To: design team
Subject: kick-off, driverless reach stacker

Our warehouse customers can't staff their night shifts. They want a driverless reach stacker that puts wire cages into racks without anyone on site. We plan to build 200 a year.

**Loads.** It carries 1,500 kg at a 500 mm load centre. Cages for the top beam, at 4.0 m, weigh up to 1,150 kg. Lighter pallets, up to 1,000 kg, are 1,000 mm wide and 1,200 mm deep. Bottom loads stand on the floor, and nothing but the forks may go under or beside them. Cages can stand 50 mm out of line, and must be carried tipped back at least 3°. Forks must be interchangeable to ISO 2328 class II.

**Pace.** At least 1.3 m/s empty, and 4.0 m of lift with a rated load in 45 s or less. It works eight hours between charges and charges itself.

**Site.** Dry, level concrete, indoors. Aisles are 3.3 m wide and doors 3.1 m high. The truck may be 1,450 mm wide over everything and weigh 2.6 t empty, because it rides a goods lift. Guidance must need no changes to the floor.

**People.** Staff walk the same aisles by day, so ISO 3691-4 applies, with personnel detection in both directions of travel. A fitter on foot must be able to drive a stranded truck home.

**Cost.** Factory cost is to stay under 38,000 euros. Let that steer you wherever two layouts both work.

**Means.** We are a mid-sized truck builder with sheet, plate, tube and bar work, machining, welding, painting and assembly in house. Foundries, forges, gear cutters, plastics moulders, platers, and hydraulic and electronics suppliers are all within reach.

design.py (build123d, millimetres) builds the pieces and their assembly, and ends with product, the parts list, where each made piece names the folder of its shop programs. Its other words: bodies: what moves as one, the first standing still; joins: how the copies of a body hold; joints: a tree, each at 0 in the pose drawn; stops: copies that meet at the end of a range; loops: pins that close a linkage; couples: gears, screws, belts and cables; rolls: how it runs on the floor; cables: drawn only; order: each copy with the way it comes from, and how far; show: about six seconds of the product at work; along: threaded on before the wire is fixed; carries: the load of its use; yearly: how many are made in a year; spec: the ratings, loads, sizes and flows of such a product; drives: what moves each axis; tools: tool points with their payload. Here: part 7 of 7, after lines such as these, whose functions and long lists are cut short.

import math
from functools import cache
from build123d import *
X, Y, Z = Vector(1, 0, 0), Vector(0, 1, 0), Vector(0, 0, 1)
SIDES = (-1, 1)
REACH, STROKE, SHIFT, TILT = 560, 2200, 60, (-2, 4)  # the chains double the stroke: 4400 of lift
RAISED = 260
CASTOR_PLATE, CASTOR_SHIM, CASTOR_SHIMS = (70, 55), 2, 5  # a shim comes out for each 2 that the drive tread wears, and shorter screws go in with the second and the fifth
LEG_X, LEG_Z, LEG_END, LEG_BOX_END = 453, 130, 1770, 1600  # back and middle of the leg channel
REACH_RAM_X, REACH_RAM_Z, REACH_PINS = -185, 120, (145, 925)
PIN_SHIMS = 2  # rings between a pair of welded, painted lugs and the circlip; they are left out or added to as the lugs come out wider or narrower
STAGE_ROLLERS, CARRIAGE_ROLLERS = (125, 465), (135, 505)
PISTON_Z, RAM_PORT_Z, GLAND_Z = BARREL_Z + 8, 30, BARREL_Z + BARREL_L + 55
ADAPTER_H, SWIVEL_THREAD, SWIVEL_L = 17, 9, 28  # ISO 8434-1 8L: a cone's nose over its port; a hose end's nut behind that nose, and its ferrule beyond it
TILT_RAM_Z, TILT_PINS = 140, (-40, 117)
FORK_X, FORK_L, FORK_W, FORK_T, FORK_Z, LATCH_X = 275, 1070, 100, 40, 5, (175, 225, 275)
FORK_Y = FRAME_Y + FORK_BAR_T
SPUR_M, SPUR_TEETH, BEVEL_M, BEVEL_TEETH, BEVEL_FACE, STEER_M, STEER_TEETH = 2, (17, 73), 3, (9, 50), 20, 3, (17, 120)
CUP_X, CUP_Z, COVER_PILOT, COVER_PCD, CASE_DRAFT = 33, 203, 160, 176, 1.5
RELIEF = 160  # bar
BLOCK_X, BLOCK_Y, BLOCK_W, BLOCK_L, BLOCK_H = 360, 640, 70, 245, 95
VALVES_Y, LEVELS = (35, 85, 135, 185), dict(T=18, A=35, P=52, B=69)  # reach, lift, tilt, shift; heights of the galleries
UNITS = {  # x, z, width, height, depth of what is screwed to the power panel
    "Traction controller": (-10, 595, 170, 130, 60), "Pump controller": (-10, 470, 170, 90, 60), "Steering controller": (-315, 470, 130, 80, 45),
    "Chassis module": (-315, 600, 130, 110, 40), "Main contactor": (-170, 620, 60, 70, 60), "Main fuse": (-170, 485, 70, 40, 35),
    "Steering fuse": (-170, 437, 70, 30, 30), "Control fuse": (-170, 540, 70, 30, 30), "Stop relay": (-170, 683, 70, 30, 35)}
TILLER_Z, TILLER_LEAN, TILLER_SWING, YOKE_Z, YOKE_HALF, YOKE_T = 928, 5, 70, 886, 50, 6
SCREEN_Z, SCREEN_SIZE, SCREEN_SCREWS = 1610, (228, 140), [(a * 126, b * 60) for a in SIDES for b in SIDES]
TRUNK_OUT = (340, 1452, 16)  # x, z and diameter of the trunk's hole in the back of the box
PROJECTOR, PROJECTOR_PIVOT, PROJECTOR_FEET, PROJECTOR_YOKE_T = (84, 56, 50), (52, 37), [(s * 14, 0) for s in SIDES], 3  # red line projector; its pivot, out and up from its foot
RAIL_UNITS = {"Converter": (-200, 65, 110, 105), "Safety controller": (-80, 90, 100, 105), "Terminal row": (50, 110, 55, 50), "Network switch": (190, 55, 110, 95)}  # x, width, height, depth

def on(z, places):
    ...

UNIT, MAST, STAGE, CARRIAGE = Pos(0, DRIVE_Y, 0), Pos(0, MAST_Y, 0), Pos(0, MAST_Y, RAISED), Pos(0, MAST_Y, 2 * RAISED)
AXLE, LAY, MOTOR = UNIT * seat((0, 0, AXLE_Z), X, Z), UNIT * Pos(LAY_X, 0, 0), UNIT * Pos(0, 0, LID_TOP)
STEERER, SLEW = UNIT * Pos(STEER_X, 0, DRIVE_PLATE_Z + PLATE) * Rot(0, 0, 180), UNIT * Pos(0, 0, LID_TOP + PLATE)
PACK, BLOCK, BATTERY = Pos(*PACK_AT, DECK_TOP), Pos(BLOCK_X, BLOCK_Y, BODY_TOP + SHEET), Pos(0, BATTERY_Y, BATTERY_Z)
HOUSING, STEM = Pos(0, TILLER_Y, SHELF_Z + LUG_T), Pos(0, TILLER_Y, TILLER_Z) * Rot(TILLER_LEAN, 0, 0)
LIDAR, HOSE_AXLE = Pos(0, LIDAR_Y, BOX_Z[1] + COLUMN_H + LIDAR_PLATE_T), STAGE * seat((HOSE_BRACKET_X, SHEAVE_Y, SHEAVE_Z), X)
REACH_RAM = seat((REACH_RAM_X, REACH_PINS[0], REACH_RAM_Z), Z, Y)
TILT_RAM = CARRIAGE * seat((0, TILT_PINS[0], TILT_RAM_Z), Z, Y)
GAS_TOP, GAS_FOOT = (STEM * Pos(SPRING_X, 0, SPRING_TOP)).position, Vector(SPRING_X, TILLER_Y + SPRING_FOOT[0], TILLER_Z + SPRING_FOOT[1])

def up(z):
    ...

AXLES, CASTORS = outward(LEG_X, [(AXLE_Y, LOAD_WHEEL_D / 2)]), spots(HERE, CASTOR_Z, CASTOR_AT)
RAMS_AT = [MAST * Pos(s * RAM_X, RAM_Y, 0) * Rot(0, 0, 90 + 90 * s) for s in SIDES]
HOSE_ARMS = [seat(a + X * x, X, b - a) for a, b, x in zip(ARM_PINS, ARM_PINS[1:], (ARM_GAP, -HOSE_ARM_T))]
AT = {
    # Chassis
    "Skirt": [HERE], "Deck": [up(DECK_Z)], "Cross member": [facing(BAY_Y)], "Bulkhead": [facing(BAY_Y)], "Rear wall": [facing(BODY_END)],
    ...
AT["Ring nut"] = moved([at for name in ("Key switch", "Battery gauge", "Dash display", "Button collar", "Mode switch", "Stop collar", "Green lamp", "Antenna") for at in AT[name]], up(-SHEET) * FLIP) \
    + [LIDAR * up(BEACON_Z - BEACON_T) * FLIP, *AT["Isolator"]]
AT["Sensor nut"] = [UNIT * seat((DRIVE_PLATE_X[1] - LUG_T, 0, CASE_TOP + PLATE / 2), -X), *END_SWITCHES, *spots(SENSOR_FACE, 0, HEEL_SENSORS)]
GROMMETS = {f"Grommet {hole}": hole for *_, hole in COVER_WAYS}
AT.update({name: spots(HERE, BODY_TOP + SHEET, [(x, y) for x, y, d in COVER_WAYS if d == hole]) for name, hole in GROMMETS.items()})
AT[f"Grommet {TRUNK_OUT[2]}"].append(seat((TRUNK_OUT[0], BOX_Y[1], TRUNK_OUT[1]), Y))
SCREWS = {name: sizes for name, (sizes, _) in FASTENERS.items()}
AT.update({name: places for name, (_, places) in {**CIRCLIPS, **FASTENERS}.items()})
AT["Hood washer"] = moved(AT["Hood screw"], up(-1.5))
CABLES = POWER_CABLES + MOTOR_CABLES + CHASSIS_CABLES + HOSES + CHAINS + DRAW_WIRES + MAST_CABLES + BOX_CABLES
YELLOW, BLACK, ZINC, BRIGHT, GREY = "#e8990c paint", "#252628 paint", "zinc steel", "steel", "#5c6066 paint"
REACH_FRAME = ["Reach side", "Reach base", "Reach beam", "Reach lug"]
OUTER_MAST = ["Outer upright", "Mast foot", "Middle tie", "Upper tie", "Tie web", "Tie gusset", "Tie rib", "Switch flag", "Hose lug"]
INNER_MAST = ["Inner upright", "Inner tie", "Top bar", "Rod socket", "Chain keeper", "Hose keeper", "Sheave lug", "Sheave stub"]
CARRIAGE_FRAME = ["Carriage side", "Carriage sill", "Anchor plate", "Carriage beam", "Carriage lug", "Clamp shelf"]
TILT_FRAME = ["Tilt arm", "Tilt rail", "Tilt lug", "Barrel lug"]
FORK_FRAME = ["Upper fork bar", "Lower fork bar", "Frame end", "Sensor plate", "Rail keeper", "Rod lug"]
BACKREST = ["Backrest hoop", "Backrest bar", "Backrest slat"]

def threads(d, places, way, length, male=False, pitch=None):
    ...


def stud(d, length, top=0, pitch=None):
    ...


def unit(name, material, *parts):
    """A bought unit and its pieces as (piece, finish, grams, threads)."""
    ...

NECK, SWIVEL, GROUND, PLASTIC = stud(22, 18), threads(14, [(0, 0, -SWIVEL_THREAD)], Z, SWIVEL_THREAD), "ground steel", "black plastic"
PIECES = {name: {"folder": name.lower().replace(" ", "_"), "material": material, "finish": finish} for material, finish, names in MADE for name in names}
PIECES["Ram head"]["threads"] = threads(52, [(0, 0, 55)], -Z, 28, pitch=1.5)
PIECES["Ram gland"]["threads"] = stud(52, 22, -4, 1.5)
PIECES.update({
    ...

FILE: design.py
    **unit("touch screen 10.1 inch 24 V 8 W", "aluminium", ("Screen body", PLASTIC, 1100, threads(4, on(0, SCREEN_SCREWS), -Z, 10)), ("Screen glass", "white plastic", 160)),
    **unit("emergency stop button 22 mm with yellow collar, 30 mm head, latching, 2 NC", "PC", ("Button collar", "#e8b80c plastic", 35, NECK), ("Button cap", "#a02018 plastic", 9)), **unit("selector switch 22 mm, automatic or manual, two positive-opening contacts and a signal contact", "PC", ("Mode switch", PLASTIC, 30, NECK)),
    **unit("emergency stop button 22 mm, 40 mm head, 2 NC", "PC", ("Stop collar", "#e8b80c plastic", 35, NECK), ("Stop mushroom", "red plastic", 15)),
    **unit("green LED signal lamp 24 V 3 W", "PC", ("Green lamp", "#20e060 plastic", 110, NECK)),
    **unit("red LED line projector lamp 24 V 6 W, with yoke", "aluminium", ("Line projector", BLACK, 380, [t for s in SIDES for t in threads(6, [(s * PROJECTOR[0] / 2, 0, 0)], X * -s, 12)]),
           ("Projector lens", "#c02018 plastic", 16), ("Projector yoke", BLACK, 45)),
    **unit("red LED beacon lamp 24 V 4 W", "PC", ("Beacon lamp", "#e02818 plastic", 220, NECK)), **unit("Wi-Fi puck antenna", "ABS", ("Antenna", "white plastic", 45, NECK)),
    **unit("battery gauge and hour meter 24 V", "ABS", ("Battery gauge", PLASTIC, 50, NECK)), **unit("key switch 22 mm", "zinc", ("Key switch", "chrome", 60, NECK)), **unit("CAN dash display 24 V", "ABS", ("Dash display", "#50555a plastic", 110, NECK)),
    **unit("contactless angle sensor 5 V", "PA6", ("Tiller sensor", PLASTIC, 45)), **unit("position magnet in a brass holder, M6, with thread lock", "brass", ("Sensor magnet", "brass", 9, stud(6, 10))),
    **unit("tiller head 24 V, CAN, with throttle, lift keys, reversing button and tilt switch", "PA6-GF30", ("Tiller neck", "#77797c plastic", 500), ("Tiller head", PLASTIC, 900), ("Belly button", "#c02018 plastic", 90),
           ("Butterfly", "#e06a18 plastic", 25), ("Lift rocker", "#77797c plastic", 10)),
    **unit("gas spring with eyes 6/15, stroke 60, length 185, 400 N", "steel", ("Gas cylinder", BLACK, 65), ("Gas rod", "chrome", 25))})


def each(*names):
    """The copies of pieces; a name followed by a list of numbers gives only those."""
    found = []
    for name in names:
        name, numbers = (name, range(1, len(AT[name]) + 1)) if isinstance(name, str) else (name[0], name[1:])
        found += [f"{name}-{n}" for n in numbers]
    return found


def only(numbers, *names):
    return each(*[(name, *numbers) for name in names])


def shims(pin, n):
    return (f"{pin} shim", *range(PIN_SHIMS * (n - 1) + 1, PIN_SHIMS * n + 1))


def place(copy):
    name, number = copy.rsplit("-", 1)
    return AT[name][int(number) - 1]


def axis_of(at):
    return [round(v, 6) for v in at.z_axis.direction]


def point(at):
    return [round(v, 3) for v in at.position]


# What moves as one
FLANKS = {1: "left", 2: "right"}
ROLLER_BODIES = ["reach"] * 4 + ["stage"] * 4 + ["carriage"] * 4
BODIES = {
    "chassis": ["Deck-1"],
    "steering": each("Gear case", "Case lid", "Case cover", "Cover O-ring", ("Oil plug", 1, 2), "Wheel seal", "Axle cup", "Lay cup", "Lid dowel", "Steering dowel", "Traction stator", "Brake magnet", "Motor encoder", "Steering gear",
                     "Slewing inner ring", "Cover bolt", "Case screw", "Ring screw", "Motor screw", "Brake screw", "Encoder screw"),
    "drive wheel": each("Wheel shaft", "Crown spacer", "Crown shim", "Crown wheel", "Crown key", "Axle cone", "Drive rim", "Drive tread", "Wheel bolt", "Circlip 40"),
    "lay shaft": each("Bevel pinion", "Pinion shim", "Lay spacer", "Spur wheel", "Lay key", "Lay cone"),
    "traction rotor": each("Traction rotor", "Motor pinion", "Motor key", "Brake disc", ("Shaft key", 1), "Circlip 14"),
    "steering output": each("Steering shaft", "Steering pinion", ("Shaft key", 2), "Circlip 20"),
    **{f"{side} castor": only([n], "Castor fork") for n, side in FLANKS.items()}, **{f"{side} castor wheel": only([n], "Castor wheel") for n, side in FLANKS.items()},
    **{f"{side} load wheel": only([n], "Load wheel hub", "Load wheel tread") + only([2 * n - 1, 2 * n], "Wheel bearing outer") for n, side in FLANKS.items()},
    "reach barrel": each("Reach barrel", "Hose banjo"), "reach rod": each("Reach rod"),
    "reach": each(*REACH_FRAME, *OUTER_MAST, ("Ram pin", 2), shims("Ram pin", 2), ("Circlip 25", 2), ("Wire eye", 1), "Ram strap", "Strap screw", "Ram base", "Ram barrel", "Ram head", "Ram gland", "Gland bush", "Gland O-ring", "Rod wiper", "Breather",
                  "Lift tee", "Tee screw", "Lift encoder", "Lift encoder screw", ("Chain anchor", 1, 2), ("Anchor nut", 1, 2, 3, 4), "Mast bolt", "Foot bolt", ("Port adapter", 11, 12), ("Hose fitting", 11, 12, 17, 18), ("Lift hose fitting", 2),
                  "Burst valve", "Mast shim", ("Arm bush", 3), ("Hose comb", 4), ("Comb screw", 7, 8)) + only([1], "Hose clamp", "Clamp cap") + only([1, 2], "Clamp screw", "Clamp cap screw"),
    "stage": each(*INNER_MAST, "Ram piston", "Piston seal", "Guide ring", "Ram rod", "Piston stud", "Rod screw", "Sheave bearing inner", "Circlip 35", "Hose bracket", "Hose stub", "Hose bracket screw", ("Circlip 25", 5), ("Wire eye", 2)),
    **{f"{side} sheave": only([n], "Chain sheave", "Sheave bearing outer", "Bore circlip") for n, side in FLANKS.items()}, "hose sheave": each("Hose sheave"),
    "carriage": each(*CARRIAGE_FRAME, ("Bar bush", 1, 2), ("Chain anchor", 3, 4), ("Anchor nut", 5, 6, 7, 8), ("Ram pin", 3), shims("Ram pin", 3), ("Circlip 25", 3))
    + only([2], "Hose clamp", "Clamp cap") + only([3, 4], "Clamp screw", "Clamp cap screw"),
    "tilt frame": each(*TILT_FRAME, "Tilt bar", "Bar screw", "Slide pad", "Pad sleeve", "Pad screw", ("Ram pin", 4), shims("Ram pin", 4), ("Circlip 25", 4), "Shift barrel",
                       ("Shift pin", 1), shims("Shift pin", 1), ("Circlip 16", 1), ("Wire eye", 3)) + only([15, 16], "Port adapter", "Hose fitting"),
    "tilt barrel": each("Tilt barrel", "Holding valve", "Hollow bolt") + only([13, 14], "Port adapter", "Hose fitting"), "tilt rod": each("Tilt rod"),
    "fork frame": each(*FORK_FRAME, *BACKREST, "Backrest bolt", ("Bar bush", 3, 4), "Shift rod", ("Shift pin", 2), shims("Shift pin", 2), ("Circlip 16", 2), "Fork", "Fork latch", "Fork sensor", "Heel sensor", ("Sensor nut", 4, 5), "Load camera", "Sensor hub", "Camera screw",
                       "Sensor set screw", "Backrest washer", "Shift encoder", "Shift encoder screw"),
    **{f"{link} hose arm": only([n], "Hose arm", "Arm bush") + only([n + 1], "Arm pivot", "Hose comb") + only([2 * n + 1, 2 * n + 2], "Comb screw") for n, link in ((1, "lower"), (2, "upper"))},
    "tiller yoke": each("Tiller yoke", "Tiller spindle", "Sensor magnet", "Tiller bearing inner", ("Circlip 25", 6), "Turn pin", "Tiller pin", ("Circlip 16", 3, 4), ("Shoulder screw", 1)),
    "tiller": each("Tiller stem", "Stem boss", "Stem bush", "Spring boss", "Tiller neck", "Tiller head", "Belly button", "Butterfly", "Lift rocker", "Neck screw", ("Shoulder screw", 2)),
    "gas cylinder": each("Gas cylinder"), "gas rod": each("Gas rod"),
    **{f"roller {n}": only([n], "Guide roller") for n in range(1, 13)}}
for n, body in enumerate(ROLLER_BODIES, 1):
    BODIES[body] += only([n], "Roller stub", "Roller race", "Circlip 45") + only([2 * n - 1, 2 * n], "Roller shim")


def join(kind, first, *others):
    return [[first, other, kind] for other in each(*others)]


def pairs(kind, first, second):
    """Copies of two pieces in step; the shorter list is spread over the longer."""
    a, b = each(first), each(second)
    return [[a[k * len(a) // max(len(a), len(b))], b[k * len(b) // max(len(a), len(b))], kind] for k in range(max(len(a), len(b)))]


JOINS = [  # frames are MAG welded with fillets, box and tiller TIG
    *join("weld", "Deck-1", "Skirt", "Cross member", "Bulkhead", "Rear wall", "Side wall", "Drive rib", "Anchor lug", "Leg top"),
    *join("weld", "Bulkhead-1", "Side wall", "Drive plate", "Tiller shelf", "Shelf gusset"), *join("weld", "Rear wall-1", "Side wall"), *join("weld", "Drive plate-1", "Drive rib"),
    *join("weld", "Cross member-1", "Skirt", "Left track", "Right track"), *join("weld", "Skirt-1", "Leg side"), *join("weld", "Tiller shelf-1", "Shelf gusset"),
    *[j for n, side in FLANKS.items() for j in join("weld", f"{side.title()} track-1", *[(name, n) for name in ("Leg top", "Leg sole", "Leg end", "Wheel cheek", "Stub axle")])],
    *pairs("weld", "Leg side", "Leg top"), *pairs("weld", "Leg side", "Leg sole"), *pairs("weld", "Wheel guard", "Wheel cheek"),
    *[j for frame in ("Cross member-1", "Skirt-1") for j in join("weld", frame, "Right weight", "Left weight")], *join("weld", "Deck weight-1", "Deck", ("Drive rib", 1)), *join("weld", "Deck weight-2", ("Deck weight", 1, 3), "Drive plate"),
    *join("weld", "Bumper band-1", "Bumper plate", "Bumper stay"),
    *join("weld", "Reach base-1", "Reach side", "Reach beam"), *join("weld", "Reach beam-1", "Reach side", "Reach lug"),
    *pairs("weld", "Reach side", ("Roller stub", 1, 2, 3, 4)), *pairs("weld", "Inner upright", ("Roller stub", 5, 6, 7, 8)), *pairs("weld", "Carriage side", ("Roller stub", 9, 10, 11, 12)),
    *[j for n in FLANKS for j in join("weld", f"Outer upright-{n}", "Mast foot", "Middle tie", "Upper tie") + join("weld", f"Inner upright-{n}", "Inner tie", "Top bar", ("Sheave lug", n))],
    *join("weld", "Middle tie-1", "Tie web"), *join("weld", "Upper tie-1", "Tie gusset", "Tie rib"), *join("weld", "Hose lug-1", "Middle tie", "Tie web"), *join("weld", "Outer upright-2", "Switch flag"), *pairs("weld", "Outer upright", "Tie gusset"),
    *join("weld", "Top bar-1", "Rod socket", "Chain keeper", "Hose keeper"), *pairs("weld", "Sheave lug", "Sheave stub"), *pairs("weld", "Hose bracket", "Hose stub"),
    *pairs("weld", "Ram barrel", "Ram base"), *pairs("weld", "Ram barrel", "Ram head"),
    *[j for name in ("Carriage sill", "Anchor plate", "Carriage beam") for j in pairs("weld", name, "Carriage side")], *join("weld", "Carriage sill-1", "Carriage lug"), *join("weld", "Anchor plate-1", "Carriage lug"),
    *join("weld", "Carriage side-2", "Clamp shelf"),
    *join("weld", "Tilt rail-1", "Tilt arm", "Tilt lug"), *join("weld", "Tilt arm-2", "Barrel lug"),
    *join("weld", "Upper fork bar-1", "Frame end", "Sensor plate"), *join("weld", "Lower fork bar-1", "Frame end", "Sensor plate"), *join("weld", "Sensor plate-1", "Rail keeper", "Rod lug"),
    *join("weld", "Backrest hoop-1", "Backrest bar", "Backrest slat"), *join("weld", "Backrest bar-1", "Backrest slat"),
    *join("weld", "Tiller yoke-1", "Tiller spindle"), *join("weld", "Tiller stem-1", "Stem boss", "Spring boss"),
    *join("weld", "Cross tube-1", "Post"), *pairs("weld", "Post", "Post cap"), *pairs("weld", "Post", "Post sleeve"), *join("weld", "Box shell-1", "Box end", "Roof doubler"),
    *join("press", "Gear case-1", ("Axle cup", 1), ("Lay cup", 1), "Wheel seal", "Lid dowel"), *join("press", "Case cover-1", ("Axle cup", 2)), *join("press", "Case lid-1", ("Lay cup", 2), "Steering dowel"),
    *join("press", "Wheel shaft-1", "Axle cone"), *join("press", "Bevel pinion-1", "Lay cone"), *pairs("press", "Load wheel hub", "Wheel bearing outer"), *pairs("press", "Roller stub", "Roller race"),
    *pairs("press", "Chain sheave", "Sheave bearing outer"), *pairs("press", "Sheave stub", "Sheave bearing inner"), *pairs("press", "Tiller housing", "Tiller bearing outer"), *pairs("press", "Tiller spindle", "Tiller bearing inner"),
    *pairs("press", "Ram gland", "Gland bush"), *pairs("press", "Ram gland", "Rod wiper"), *pairs("press", "Carriage side", ("Bar bush", 1, 2)), *pairs("press", "Frame end", ("Bar bush", 3, 4)), *pairs("press", "Stem boss", "Stem bush"),
    *pairs("press", "Hose arm", ("Arm bush", 1, 2)), *join("press", "Hose lug-1", ("Arm bush", 3)),
    *join("press", "Deck-1", "Hood peg"), *join("press", "Tiller housing-1", "Turn stop"), *join("press", "Tiller spindle-1", "Turn pin"),
    *join("press", "Box shell-1", "Clinch nut", "Lid clinch nut", ("Small clinch nut", *range(5, 13)), "Board standoff", ("Cable bush", 3, 4)), *pairs("press", "Side wall", ("Cable bush", 1, 2)),
    *join("press", "Top cover-1", ("Small clinch nut", 1, 2, 3, 4)), *join("press", "Leg top-1", "Leg plug"),
    *join("press", "Roof doubler-1", ("Cable bush", 5)), *join("press", "Skirt-1", ("Lead bush", 1)), *pairs("press", "Leg side", ("Lead bush", 2, 3)), *pairs("press", "Scanner bracket", ("Lead bush", 4, 5, 6, 7)),
    *join("clamp", "DIN rail-1", *RAIL_UNITS)]


def hinge(name, base, at, **more):
    return {"name": name, "type": "hinge", "on": base, "moves": more.pop("moves", name), "at": point(at), "axis": more.pop("axis", axis_of(at)), **more}

def slide(name, base, at, way, low, high, **more):
    return {"name": name, "type": "slide", "on": base, "moves": more.pop("moves", name), "at": point(at), "axis": [round(v, 6) for v in way], "range": [low, high], **more}


ACROSS, LIFT_RANGE = [1, 0, 0], (-RAISED, STROKE - RAISED)
JOINTS = [
    hinge("steering", "chassis", SLEW, range=[-90, 90]), hinge("drive wheel", "steering", AXLE), hinge("lay shaft", "steering", LAY * up(CUP_Z)), hinge("traction rotor", "steering", MOTOR), hinge("steering output", "chassis", STEERER),
    *[joint for n, side in FLANKS.items() for joint in (
        hinge(f"{side} castor", "chassis", CASTORS[n - 1]), hinge(f"{side} castor wheel", f"{side} castor", place(f"Castor wheel-{n}")), hinge(f"{side} load wheel", "chassis", AXLES[n - 1] * up(48), axis=ACROSS))],
    slide("reach", "chassis", MAST * up(LEG_Z), Y, 0, REACH), hinge("reach barrel", "chassis", REACH_RAM, axis=ACROSS), slide("reach rod", "reach barrel", REACH_RAM, Y, -5, REACH + 5),
    slide("lift", "reach", STAGE * up(STAGE_ROLLERS[0]), Z, *LIFT_RANGE, moves="stage"), slide("carriage", "stage", CARRIAGE * up(CARRIAGE_ROLLERS[0]), Z, *LIFT_RANGE),
    *[hinge(f"{side} sheave", "stage", place(f"Chain sheave-{n}"), axis=ACROSS) for n, side in FLANKS.items()], hinge("hose sheave", "stage", HOSE_AXLE),
    hinge("lower hose arm", "chassis", HOSE_ARMS[0]), hinge("upper hose arm", "lower hose arm", HOSE_ARMS[1]),
    hinge("tilt", "carriage", AT["Tilt bar"][0], moves="tilt frame", range=list(TILT)), hinge("tilt barrel", "carriage", TILT_RAM, axis=ACROSS), slide("tilt rod", "tilt barrel", TILT_RAM, Y, -12, 24),
    slide("side shift", "tilt frame", AT["Tilt bar"][0], X, -SHIFT, SHIFT, moves="fork frame"),  # the controller centres it by its encoder before the forks sink between the legs
    hinge("tiller turn", "chassis", HOUSING, moves="tiller yoke", range=[-90, 90], holds_by="hand"), hinge("tiller", "tiller yoke", STEM, axis=ACROSS, range=[0, TILLER_SWING], holds_by="hand"),  # let go, the gas spring stands it up with 12 N m
    hinge("gas cylinder", "tiller", AT["Gas cylinder"][0], axis=ACROSS), slide("gas rod", "gas cylinder", AT["Gas rod"][0], (GAS_TOP - GAS_FOOT).normalized(), -1, 58),
    *[hinge(f"roller {n}", body, place(f"Guide roller-{n}"), axis=ACROSS) for n, body in enumerate(ROLLER_BODIES, 1)]]


# Order of assembly
def put(way, travel, *names):
    """One step for each copy, or each group of a name that starts with @."""
    return [{"put": [copy], "from": [round(v, 6) for v in way], "travel": travel} for name in names for copy in ([name] if name[0] == "@" else each(name))]


def together(way, travel, copies):
    return [{"put": copies, "from": [round(v, 6) for v in way], "travel": travel}]


def along(travel, *names):
    """Copies that come in along their own axis, from behind it if the travel is negative."""
    return [{"put": [copy], "from": [math.copysign(1, travel) * v for v in axis_of(place(copy))], "travel": abs(travel)} for copy in each(*names)]


def by_path(copies, *moves):
    return [{"put": copies, "path": [list(move) for move in moves]}]


def screw(*names):
    steps = {}
    for copy in each(*names):
        name = copy.rsplit("-", 1)[0]
        steps.setdefault((name, *axis_of(place(copy))), []).append(copy)
    return [{"put": copies, "from": way, "travel": SCREWS[name][2] + 2} for (name, *way), copies in steps.items()]


def group(name, first, *steps):
    return [{"group": name, "steps": [{"put": first}, *[step for some in steps for step in some]]}]


def bearing(travel, n, inner, outer):
    return together(place(f"{inner}-{n}").z_axis.direction * math.copysign(1, travel), abs(travel), only([n], inner, outer))


def rollers(*numbers):
    return [step for n in numbers for step in along(35, ("Roller shim", 2 * n - 1)) + bearing(40, n, "Roller race", "Guide roller") + along(10, ("Roller shim", 2 * n), ("Circlip 45", n))]


def flanks(steps):
    """The same steps on the left and the right: steps(n, outward way)."""
    return [step for n in FLANKS for step in steps(n, X * SIDES[n - 1])]


def devices(*names, then=()):
    """Buttons and lamps go into their holes, and their ring nuts on from behind."""
    steps = []
    for first, *rest in names:
        for n in range(1, len(AT[first]) + 1):
            nut = min(each("Ring nut"), key=lambda copy: (place(copy).position - AT[first][n - 1].position).length)
            steps += together(AT[first][n - 1].z_axis.direction, 22, only([n], first, *rest)) + by_path([nut], place(nut).z_axis.direction * 18, *then)
    return steps


WELD_CHASSIS = [
    {"put": ["Deck-1"]}, *put(-Z, 200, "Skirt", "Anchor lug", "Cross member"), *put(Z, 100, "Drive rib", "Bulkhead", "Drive plate", "Rear wall"), *put(-Y, 100, "Tiller shelf", "Shelf gusset"),
    *put(-Z, 150, "Right weight", "Left weight"), *put(-X, 60, "Deck weight"),
    *flanks(lambda n, out: put(out, 60, ("Side wall", n)) + group(
        f"{FLANKS[n]} leg", [f"{FLANKS[n].title()} track-1"], put(out, 30, ("Stub axle", n), ("Leg end", n)), put(-Z, 30, ("Leg sole", n)), put(Z, 30, ("Leg top", n)), put(out, 30, ("Leg side", n)),
        put(Z, 150, ("Wheel cheek", n)), put(out, 100, ("Wheel guard", n))) + put(-Z, 300, f"@{FLANKS[n]} leg"))]
DRIVE_UNIT = [
    *group("lay shaft", ["Bevel pinion-1"], put(Z, 100, "Pinion shim", ("Lay cone", 1), "Lay spacer"), put(X, 10, "Lay key"), put(Z, 60, "Spur wheel", ("Lay cone", 2))),
    *group("side cover", ["Case cover-1"], put(-X, 30, ("Axle cup", 2), "Cover O-ring"), put(X, 20, ("Oil plug", 1))), *group("case lid", ["Case lid-1"], put(-Z, 20, ("Lay cup", 2)), put(Z, 25, "Steering dowel")),
    *group("traction motor", each("Traction stator", "Traction rotor"), put(X, 10, "Motor key", ("Shaft key", 1)), put(-Z, 35, "Motor pinion", "Circlip 14"), together(Z, 80, each("Brake magnet", "Brake disc")),
           screw("Brake screw"), put(Z, 30, "Motor encoder"), screw("Encoder screw")),
    *group("drive unit", ["Gear case-1"], put(X, 110, ("Axle cup", 1)), put(-X, 20, "Wheel seal"), put(X, 20, ("Oil plug", 2)), put(Z, 100, ("Lay cup", 1), "Lid dowel"), put(-X, 150, "Wheel shaft"), put(X, 130, ("Axle cone", 1), "Crown spacer"),
           by_path(["Crown key-1"], Z * 10, X * 95), put(Z, 140, "@lay shaft"), put(X, 100, "Crown wheel", "Crown shim", ("Axle cone", 2), "Circlip 40", "@side cover"), screw("Cover bolt"), put(Z, 30, "@case lid"), screw("Case screw"),
           put(Z, 45, "Steering gear"), together(Z, 30, each("Slewing inner ring", "Slewing outer ring")), screw("Ring screw"), put(Z, 140, "@traction motor"), screw("Motor screw"),
           together(-X, 60, each("Drive rim", "Drive tread")), screw("Wheel bolt")),
    *put(X, 40, ("Inductive switch", 1)), *along(25, ("Sensor nut", 1)), *put(-Z, 650, "@drive unit"), *along(260, "Slewing bolt"),
    *group("steering motor", each("Steering motor", "Steering shaft"), put(-X, 10, ("Shaft key", 2)), put(-Z, 35, "Steering pinion", "Circlip 20")), *put(Z, 110, "@steering motor"), *screw("Steering screw")]
RUNNING_GEAR = [
    *flanks(lambda n, out: group(f"{FLANKS[n]} load wheel", only([n], "Load wheel hub", "Load wheel tread"), bearing(-40, 2 * n - 1, "Wheel bearing inner", "Wheel bearing outer"), put(out, 60, ("Wheel spacer", n)),
                                 bearing(40, 2 * n, "Wheel bearing inner", "Wheel bearing outer")) + put(out, 100, f"@{FLANKS[n]} load wheel") + put(out, 20, ("Wheel locknut", n))
            + put(-Z, 200, ("Castor shim", *range(CASTOR_SHIMS * (n - 1) + 1, CASTOR_SHIMS * n + 1))) + together(-Z, 230, only([n], "Castor plate", "Castor fork", "Castor wheel"))), *screw("Castor screw"),
    *along(14, ("Lead bush", 1)), *put(Y, 30, "Rear buffer"), *put(Z, 40, ("Inductive switch", 2, 3)), *along(15, ("Sensor nut", 2, 3)), *along(12, "Leg plug"), *put(-Y, 30, "Reach encoder"), *screw("Reach encoder screw"),
    *group("bay scanner", ["Scanner bracket-4"], along(14, ("Lead bush", 7)), along(70, ("Obstacle scanner", 4)), screw(("Scanner screw", 7, 8))), *put(Y, 30, "@bay scanner"), *screw(("Front bracket screw", 3, 4)),
    *together(Y, 500, each("Reach barrel", "Reach rod")), *along(20, "Hose banjo"), *put(X, 75, ("Ram pin", 1)), *put(-X, 10, shims("Ram pin", 1), ("Circlip 25", 1)),
    *group("reach frame", ["Reach base-1"], put(-Z, 30, "Reach beam"), put(-Y, 30, "Reach lug"), flanks(lambda n, out: put(out, 30, ("Reach side", n), ("Roller stub", 2 * n - 1, 2 * n))), rollers(1, 2, 3, 4), put(-Y, 15, ("Wire eye", 1))),
    *put(Y, 1250, "@reach frame"), *put(X, 75, ("Ram pin", 2)), *put(-X, 10, shims("Ram pin", 2), ("Circlip 25", 2)),
    *flanks(lambda n, out: group(f"{FLANKS[n]} stop", only([n], "Track stop"), put(-Y, 15, ("Front buffer", n))) + put(Y, 150, f"@{FLANKS[n]} stop")), *screw("Stop screw")]
FORK_CARRIAGE = [
    *group("tilt frame", ["Tilt rail-1"], put(-Y, 30, "Tilt lug", "Tilt arm"), put(-X, 30, "Barrel lug"), put(X, 15, ("Wire eye", 3)), put(Y, 20, "Slide pad", "Pad sleeve"), screw("Pad screw")),
    *group("fork frame", ["Sensor plate-1"], put(Z, 30, "Upper fork bar"), put(-Z, 30, "Lower fork bar"), put(-Y, 30, "Rod lug", "Rail keeper", "Frame end"), along(25, ("Bar bush", 3, 4)),
           put(Y, 40, "Heel sensor", ("Sensor nut", 4, 5), "Load camera", "Sensor hub"), put(-Y, 20, "Shift encoder"), screw("Camera screw", "Shift encoder screw"), by_path(["@tilt frame"], -Z * 30, -Y * 120),
           together(-Y, 80, each("Shift barrel", "Shift rod")), put(Z, 50, "Shift pin"), put(-Z, 10, "Shift pin shim", ("Circlip 16", 1, 2)), along(15, ("Port adapter", 15, 16), ("Hose fitting", 15, 16))),
    *group("tilt cylinder", each("Tilt barrel", "Tilt rod"), along(20, "Holding valve"), along(40, "Hollow bolt"), along(15, ("Port adapter", 13, 14), ("Hose fitting", 13, 14))),
    *group("carriage", ["Carriage sill-1"], put(Z, 30, "Carriage lug", "Anchor plate"), flanks(lambda n, out: put(out, 30, ("Carriage side", n), ("Roller stub", 7 + 2 * n, 8 + 2 * n))), put(Z, 180, "Carriage beam"), put(-Y, 80, "Clamp shelf"),
           rollers(9, 10, 11, 12), along(25, ("Bar bush", 1, 2)), put(Z, 55, ("Anchor nut", 5, 7), ("Chain anchor", 3, 4)), put(-Z, 30, ("Anchor nut", 6, 8)), put(Z, 20, ("Hose clamp", 2)), screw(("Clamp screw", 3, 4)),
           put(-Y, 8, ("Clamp cap", 2)), screw(("Clamp cap screw", 3, 4)),
           put(Y, 120, "@tilt cylinder"), put(-X, 75, ("Ram pin", 3)), put(X, 10, shims("Ram pin", 3), ("Circlip 25", 3)),
           put(Y, 140, "@fork frame"), put(X, 900, "Tilt bar"), screw("Bar screw"), put(-X, 71, ("Ram pin", 4)), put(X, 10, shims("Ram pin", 4), ("Circlip 25", 4)))]
LIFT_MAST = [
    *flanks(lambda n, out: group(f"{FLANKS[n]} gland", only([n], "Ram gland"), put(-Z, 70, ("Gland bush", n), ("Gland O-ring", n)), put(Z, 15, ("Rod wiper", n)))
            + group(f"{FLANKS[n]} rod", only([n], "Ram piston"), put(-Z, 35, ("Piston seal", n)), put(Z, 35, ("Guide ring", n), ("Piston stud", n), ("Ram rod", n)))
            + group(f"{FLANKS[n]} cylinder", only([n], "Ram barrel"), put(-Z, 20, ("Ram base", n)), put(Z, 20, ("Ram head", n)), put(Z, 2150, f"@{FLANKS[n]} rod"), put(Z, 500, f"@{FLANKS[n]} gland"), along(10, ("Breather", n)))
            + group(f"{FLANKS[n]} sheave", only([n], "Chain sheave"), bearing(40, n, "Sheave bearing inner", "Sheave bearing outer"), along(10, ("Bore circlip", n)))),
    *group("hose sheave", ["Hose bracket-1"], put(X, 20, "Hose stub"), put(X, 110, "Hose sheave", ("Circlip 25", 5))),
    *group("inner mast", ["Top bar-1"], put(-Z, 30, "Rod socket", "Chain keeper", "Hose keeper", "Inner upright"), put(-Y, 30, "Inner tie", "Sheave lug"), along(20, "Sheave stub", ("Roller stub", 5, 6, 7, 8)), rollers(5, 6, 7, 8),
           flanks(lambda n, out: put(-out, 45, f"@{FLANKS[n]} sheave", ("Circlip 35", n))), put(-Z, 15, ("Wire eye", 2)), put(-Y, 120, "@hose sheave"), screw("Hose bracket screw")),
    *group("mast", ["Mast foot-1"], put(Y, 30, "Outer upright"), put(-Y, 30, "Middle tie", "Upper tie", "Tie web", "Tie gusset", "Tie rib", "Switch flag", "Hose lug"),
           put(-X, 15, ("Arm bush", 3)), put(X, 20, ("Hose comb", 4)), screw(("Comb screw", 7, 8)), put(Z, 2250, "@left cylinder", "@right cylinder"), along(15, "Burst valve", ("Port adapter", 11, 12)),
           put(-Y, 20, "Ram strap"), screw("Strap screw"), put(Z, 20, "Lift tee", ("Hose clamp", 1)), put(-Z, 20, "Lift encoder"), screw("Tee screw", ("Clamp screw", 1, 2), "Lift encoder screw"),
           put(Z, 55, ("Anchor nut", 1, 3), ("Chain anchor", 1, 2)), put(-Z, 40, ("Anchor nut", 2, 4)), put(Z, 2750, "@inner mast"), screw("Rod screw"), put(-Z, 1200, "@carriage")),
    *put(Z, 660, "@mast"), *put(Y, 135, "Mast shim"), *screw("Mast bolt", "Foot bolt"),
    *flanks(lambda n, out: put(out, 200, ("Fork", n)) + put(Z, 40, ("Fork latch", n)) + put(Y, 40, ("Fork sensor", n)) + put(Z, 8, ("Sensor set screw", n))),
    *group("backrest", ["Backrest hoop-1"], put(Y, 60, "Backrest bar", "Backrest slat")), *put(Z, 130, "@backrest"), *put(Y, 45, "Backrest washer"), *screw("Backrest bolt")]
POWER = [
    *group("power panel", ["Power panel-1"], put(-Y, 20, *UNITS), screw("Unit screw")), *by_path(["@power panel"], -Y * 30, X * 125, -Y * 550), *screw("Power panel screw"),
    *put(Z, 640, "Ballast plate", "Battery floor"), *screw("Ballast bolt"), *put(Z, 480, "Battery strip"), *screw("Strip screw")]
TOP_DECK = [
    *group("tiller housing", ["Tiller housing-1"], bearing(-20, 1, "Tiller bearing inner", "Tiller bearing outer"), bearing(20, 2, "Tiller bearing inner", "Tiller bearing outer"), put(Z, 25, "Turn stop")),
    *put(Z, 20, "@tiller housing"), *screw("Housing screw"), *group("tiller yoke", ["Tiller yoke-1"], put(-Z, 15, "Tiller spindle"), put(Y, 40, "Turn pin")), *put(Z, 90, "@tiller yoke"),
    *put(-Z, 30, ("Circlip 25", 6), "Sensor magnet", "Tiller sensor"), *screw("Sensor screw"),
    *group("top cover", ["Top cover-1"], along(10, *[(name, 1) if hole == TRUNK_OUT[2] else name for name, hole in GROMMETS.items()], ("Small clinch nut", 1, 2, 3, 4)), devices(["Key switch"], ["Battery gauge"], ["Dash display"]), along(-35, "Isolator"),
           along(35, ("Ring nut", len(AT["Ring nut"])), "Isolator knob")), *put(Z, 150, "@top cover"), *screw("Top cover screw"),
    *group("valve block", ["Valve block-1"], put(Z, 85, "Solenoid valve", "Lift valve"), along(15, "Pressure sensor", ("Oil plug", 3, 4), ("Port adapter", *range(1, 9), 17))), *put(Z, 20, "@valve block"), *screw("Block screw"),
    *group("tiller", ["Tiller stem-1"], put(X, 80, "Stem boss", "Spring boss"), along(20, "Stem bush"),
           together(STEM.z_axis.direction, 90, each("Tiller neck", "Tiller head", "Belly button", "Butterfly", "Lift rocker")), screw("Neck screw")),
    *put(Z, 70, "@tiller"), *put(-X, 110, "Tiller pin"), *put(X, 10, ("Circlip 16", 3, 4)), *together(X, 20, each("Gas cylinder", "Gas rod")), *put(X, 25, "Shoulder screw")]
GUARDS = [
    *group("bumper", ["Bumper band-1"], put(Y, 20, "Bumper stay"), put(Z, 20, "Bumper plate"), together(-Y, 590, each("Edge rail", "Contact edge")), screw("Edge screw")), *put(-Y, 600, "@bumper"), *screw("Stay screw", "Bumper bolt"),
    *put(-Y, 20, "Nose plate"), *screw("Nose screw"), *along(14, ("Lead bush", 2, 3)), *along(20, "Scanner spacer", ("Scanner bracket", 1, 2, 3)), *screw(("Front bracket screw", 1, 2), "Side bracket screw"),
    *along(14, ("Lead bush", 4, 5, 6)), *along(70, ("Obstacle scanner", 1, 2, 3)), *screw(("Scanner screw", *range(1, 7))),
    *group("charger", each("Charging block", "Charging contact"), along(15, "Contact nut")), *put(-X, 40, "@charger"), *screw("Charger screw")]
PORTAL = [
    *group("portal", ["Cross tube-1"], flanks(lambda n, out: put(out, 55, ("Post", n), ("Post sleeve", 2 * n - 1, 2 * n)) + put(Z, 20, ("Post cap", n))), put(-Y, 20, "Speaker"), screw("Speaker screw")),
    *put(Z, 450, "@portal"), *put(-Y, 55, "Post shim"), *screw("Post bolt"), *along(28, ("Cable bush", 1, 2))]
CONTROL_BOX = [
    *group("lidar", ["Lidar column-1"], put(Z, 20, "Lidar plate"), screw(("Column screw", 4, 5, 6)), put(Z, 20, "Navigation lidar"), screw(("Lidar screw", 1, 2, 3, 4))),
    *group("beacon", ["Beacon bracket-1"], devices(["Beacon lamp"])),
    *group("box lid", ["Box lid-1"], together(Y, 20, each("Screen body", "Screen glass")), screw("Screen screw"), devices(["Button collar", "Button cap"], ["Mode switch"])),
    *group("control box", ["Box shell-1"], [step for nut in each("Lid clinch nut") for step in by_path([nut], Y * 15, Z * (SCREEN_Z - place(nut).position.Z), -Y * 60)],
           put(X, 480, "Roof doubler"), flanks(lambda n, out: put(out, 20, ("Box end", n))), put(Y, 15, ("Small clinch nut", 5, 6, 7, 8), "Board standoff"),
           along(60, "Lead grommet", (f"Grommet {TRUNK_OUT[2]}", 2), ("Cable bush", 5), ("Small clinch nut", 9, 10, 11, 12)), put(Z, 60, "Clinch nut", ("Cable bush", 3, 4), "@lidar"), along(60, ("Column screw", 1, 2, 3)), put(Y, 90, "@beacon"), screw(("Lidar screw", 5, 6)),
           devices(["Stop collar", "Stop mushroom"], ["Green lamp"]), devices(["Antenna"], then=[-Z * 60]), put(Z, 20, "Projector yoke"), screw("Projector foot screw"),
           [step for n in (1, 2, 3) for step in together(Z, 70, only([n], "Line projector", "Projector lens"))], screw("Projector clamp screw"), put(-Y, 220, "Computer", "IO board"), screw("Computer screw", "Board screw"),
           group("rail", ["DIN rail-1"], put(X, 560, *RAIL_UNITS)), put(-Y, 220, "@rail"), screw("Rail screw"), put(-Y, 50, "Box gasket", "Lid spacer", "@box lid"), screw("Lid screw")),
    *put(Z, 30, "@control box"), *screw("Cap screw")]
HOSE_GUIDE = [
    *group("arm foot", ["Arm foot-1"], put(X, 20, ("Hose comb", 1)), screw(("Comb screw", 1, 2))), *put(Z, 20, "@arm foot"), *screw("Arm foot screw"),
    *[step for n, way in ((1, X), (2, -X)) for step in group(f"hose arm {n}", only([n], "Hose arm"), put(-way, 15, ("Arm bush", n)), put(X, 20, ("Hose comb", n + 1)), screw(("Comb screw", 2 * n + 1, 2 * n + 2)))
      + by_path([f"@hose arm {n}"], way * 20, -Y * 40, Z * 400) + along(30, ("Arm pivot", n))], *along(30, ("Arm pivot", 3))]
PLUMBING = [  # every hose comes made up, with both its ends, and only its swivel nuts turn; those of carriage and power pack have hung there since the bench
    *along(12, ("Hose fitting", *range(1, 7), 11, 12, 17, 18), "Lift hose fitting"), *put(-Y, 8, ("Clamp cap", 1)), *screw(("Clamp cap screw", 1, 2))]
SERVICE = [  # what goes in last comes out with mast, portal and tiller in place
    *group("power pack", each("Oil tank", "Gear pump", "Pump motor"), screw("Pack screw", "Pump screw"), along(15, ("Port adapter", 9, 10), ("Hose fitting", 9, 10))), *put(-Y, 560, "@power pack"), *screw("Tank screw"),
    *along(12, ("Hose fitting", 7, 8)),
    *group("battery", each("Battery case", "Battery cells", "Battery lid"), screw("Battery lid screw")), *put(X, 880, "@battery"),
    *flanks(lambda n, out: put(out, 100, ("Battery stop", n)) + by_path(only([2 * n - 1, 2 * n], "Battery stop screw"), Z * 57, out * 100)),
    *flanks(lambda n, out: by_path(only([2 * n - 1, 2 * n], "Battery screw"), Z * 27, out * 200)),
    *put(Z, 25, "Hood peg"), *put(-Y, 320, "Hood"), *put(-Y, 5, "Hood washer"), *screw("Hood screw"), *put(-Y, 420, "Console"), *by_path(each("Console screw"), Z * 32, -Y * 400),
    *put(-X, 50, "Left panel", ("Battery door", 1)), *put(X, 50, "Right panel", ("Battery door", 2)), *screw("Panel screw")]

product = {
    "name": "Driverless reach stacker", "yearly": 200, "pieces": PIECES, "bodies": BODIES, "joins": JOINS, "joints": JOINTS,
    "stops": [{"joint": "reach", "at": 0, "between": ["Reach base-1", "Rear buffer-1"]}, {"joint": "reach", "at": REACH, "between": ["Guide roller-2", "Front buffer-1"]},
              {"joint": "lift", "at": LIFT_RANGE[0], "between": ["Ram piston-1", "Ram base-1"]}, {"joint": "lift", "at": LIFT_RANGE[1], "between": ["Ram piston-1", "Ram gland-1"]},
              *[{"joint": "side shift", "at": s * SHIFT, "between": ["Shift rod-1", "Shift barrel-1"]} for s in SIDES],
              *[{"joint": "tiller turn", "at": -90 * s, "between": ["Turn pin-1", f"Turn stop-{n}"]} for n, s in enumerate(SIDES, 1)],
              *[{"joint": "tiller", "at": at, "between": ["Tiller stem-1", "Tiller pin-2"]} for at in (0, TILLER_SWING)]],
    "loops": [{"between": ["reach rod", "reach"], "at": [REACH_RAM_X, REACH_PINS[1], REACH_RAM_Z], "axis": ACROSS}, {"between": ["upper hose arm", "reach"], "at": point(AT["Arm pivot"][2]), "axis": ACROSS},
              {"between": ["tilt rod", "tilt frame"], "at": point(CARRIAGE * Pos(0, TILT_PINS[1], TILT_RAM_Z)), "axis": ACROSS}, {"between": ["gas rod", "tiller yoke"], "at": point(AT["Gas rod"][0]), "axis": ACROSS}],
    "couples": [{"follows": "lay shaft", "drive": "drive wheel", "ratio": -BEVEL_TEETH[1] / BEVEL_TEETH[0], "between": ["Bevel pinion-1", "Crown wheel-1"]},
                {"follows": "traction rotor", "drive": "lay shaft", "ratio": -SPUR_TEETH[1] / SPUR_TEETH[0], "between": ["Motor pinion-1", "Spur wheel-1"]},
                {"follows": "steering output", "drive": "steering", "ratio": -STEER_TEETH[1] / STEER_TEETH[0], "between": ["Steering pinion-1", "Steering gear-1"]},
                {"follows": "carriage", "drive": "lift", "ratio": 1, "cable": True}],  # two leaf chains over the sheaves
    "rolls": {"along": [0, 1, 0], "wheels": [["drive wheel", "Drive tread-1"], *[[f"{side} {wheel}", f"{tyre}-{n}"] for n, side in FLANKS.items() for wheel, tyre in (("load wheel", "Load wheel tread"), ("castor wheel", "Castor wheel"))]],
              "driven_by": "drive wheel"},
    "drives": [  # 5.1 N m x 23.9 x 0.92; 1.27 N m x 318 x 0.85; cylinders at 140 bar, fed with 11 l/min, and both lift cylinders together
        # a cylinder has no brake: its closed valve holds the load; if a hose fails, the burst valves hold the lift and the holding valve the tilt
        {"joint": "drive wheel", "by": ["Traction stator-1", "Traction rotor-1"], "rated": 110, "peak": 300, "speed": 750, "brake": True},
        {"joint": "steering", "by": ["Steering motor-1", "Steering shaft-1"], "rated": 340, "peak": 680, "speed": 55},
        {"joint": "reach", "by": ["Reach barrel-1", "Reach rod-1"], "rated": 10000, "peak": 17000, "speed": 90, "brake": True},
        {"joint": "lift", "by": ["Ram barrel-1", "Ram piston-1"], "rated": 44000, "peak": 50000, "speed": 55, "brake": True},
        {"joint": "tilt", "by": ["Tilt barrel-1", "Tilt rod-1"], "rated": 12000, "peak": 14500, "speed": 2, "brake": True},
        {"joint": "side shift", "by": ["Shift barrel-1", "Shift rod-1"], "rated": 13000, "peak": 15000, "speed": 40, "brake": True}],
    "tools": [{"on": "Fork-1", "at": point(CARRIAGE * Pos(0, FORK_Y + FORK_T + 500, FORK_Z + FORK_T)), "payload_kg": 1500}],  # to 3000 of lift; above that the pressure sensor limits it to 1300 kg
    "carries": [{"on": each("Fork"), "newtons": 14700}],
    "cables": CABLES,
    "order": WELD_CHASSIS + POWER + DRIVE_UNIT + RUNNING_GEAR + FORK_CARRIAGE + LIFT_MAST + TOP_DECK + GUARDS + PORTAL + HOSE_GUIDE + PLUMBING + CONTROL_BOX + SERVICE,
    "show": [{"move": {"steering": 50}, "seconds": 0.7}, {"move": {"steering": 0}, "seconds": 0.6}, {"move": {"drive wheel": -300, "lift": 1300}, "seconds": 1.8}, {"move": {"reach": REACH, "side shift": 50}, "seconds": 1.2},
             {"move": {"lift": 1360, "tilt": TILT[1]}, "seconds": 0.6}, {"move": {"reach": 0, "side shift": 0}, "seconds": 1}, {"move": {"drive wheel": 0, "lift": 0, "tilt": 0}, "seconds": 1.6}],
    "spec": {
        "grams": 2300000, "volts": 24,
        "loads": [{"in": "Ram barrel-1", "bar": RELIEF}, {"joint": "tiller", "newtons": 400}],
        "flows": [*[{"of": "oil", "bar": RELIEF, "in": point(place(f"Hose fitting-{n}") * up(SWIVEL_L - 3)), "out": point(BLOCK * Pos(0, BLOCK_L - 25, LEVELS[port])), "bore": 3} for n, port in ((7, "T"), (8, "P"))],
                  {"of": "oil", "bar": RELIEF, "in": point(place("Hose fitting-11") * up(SWIVEL_L - 3)), "out": point(RAMS_AT[0] * up(PISTON_Z + RAISED / 2)), "bore": 5}]},
}
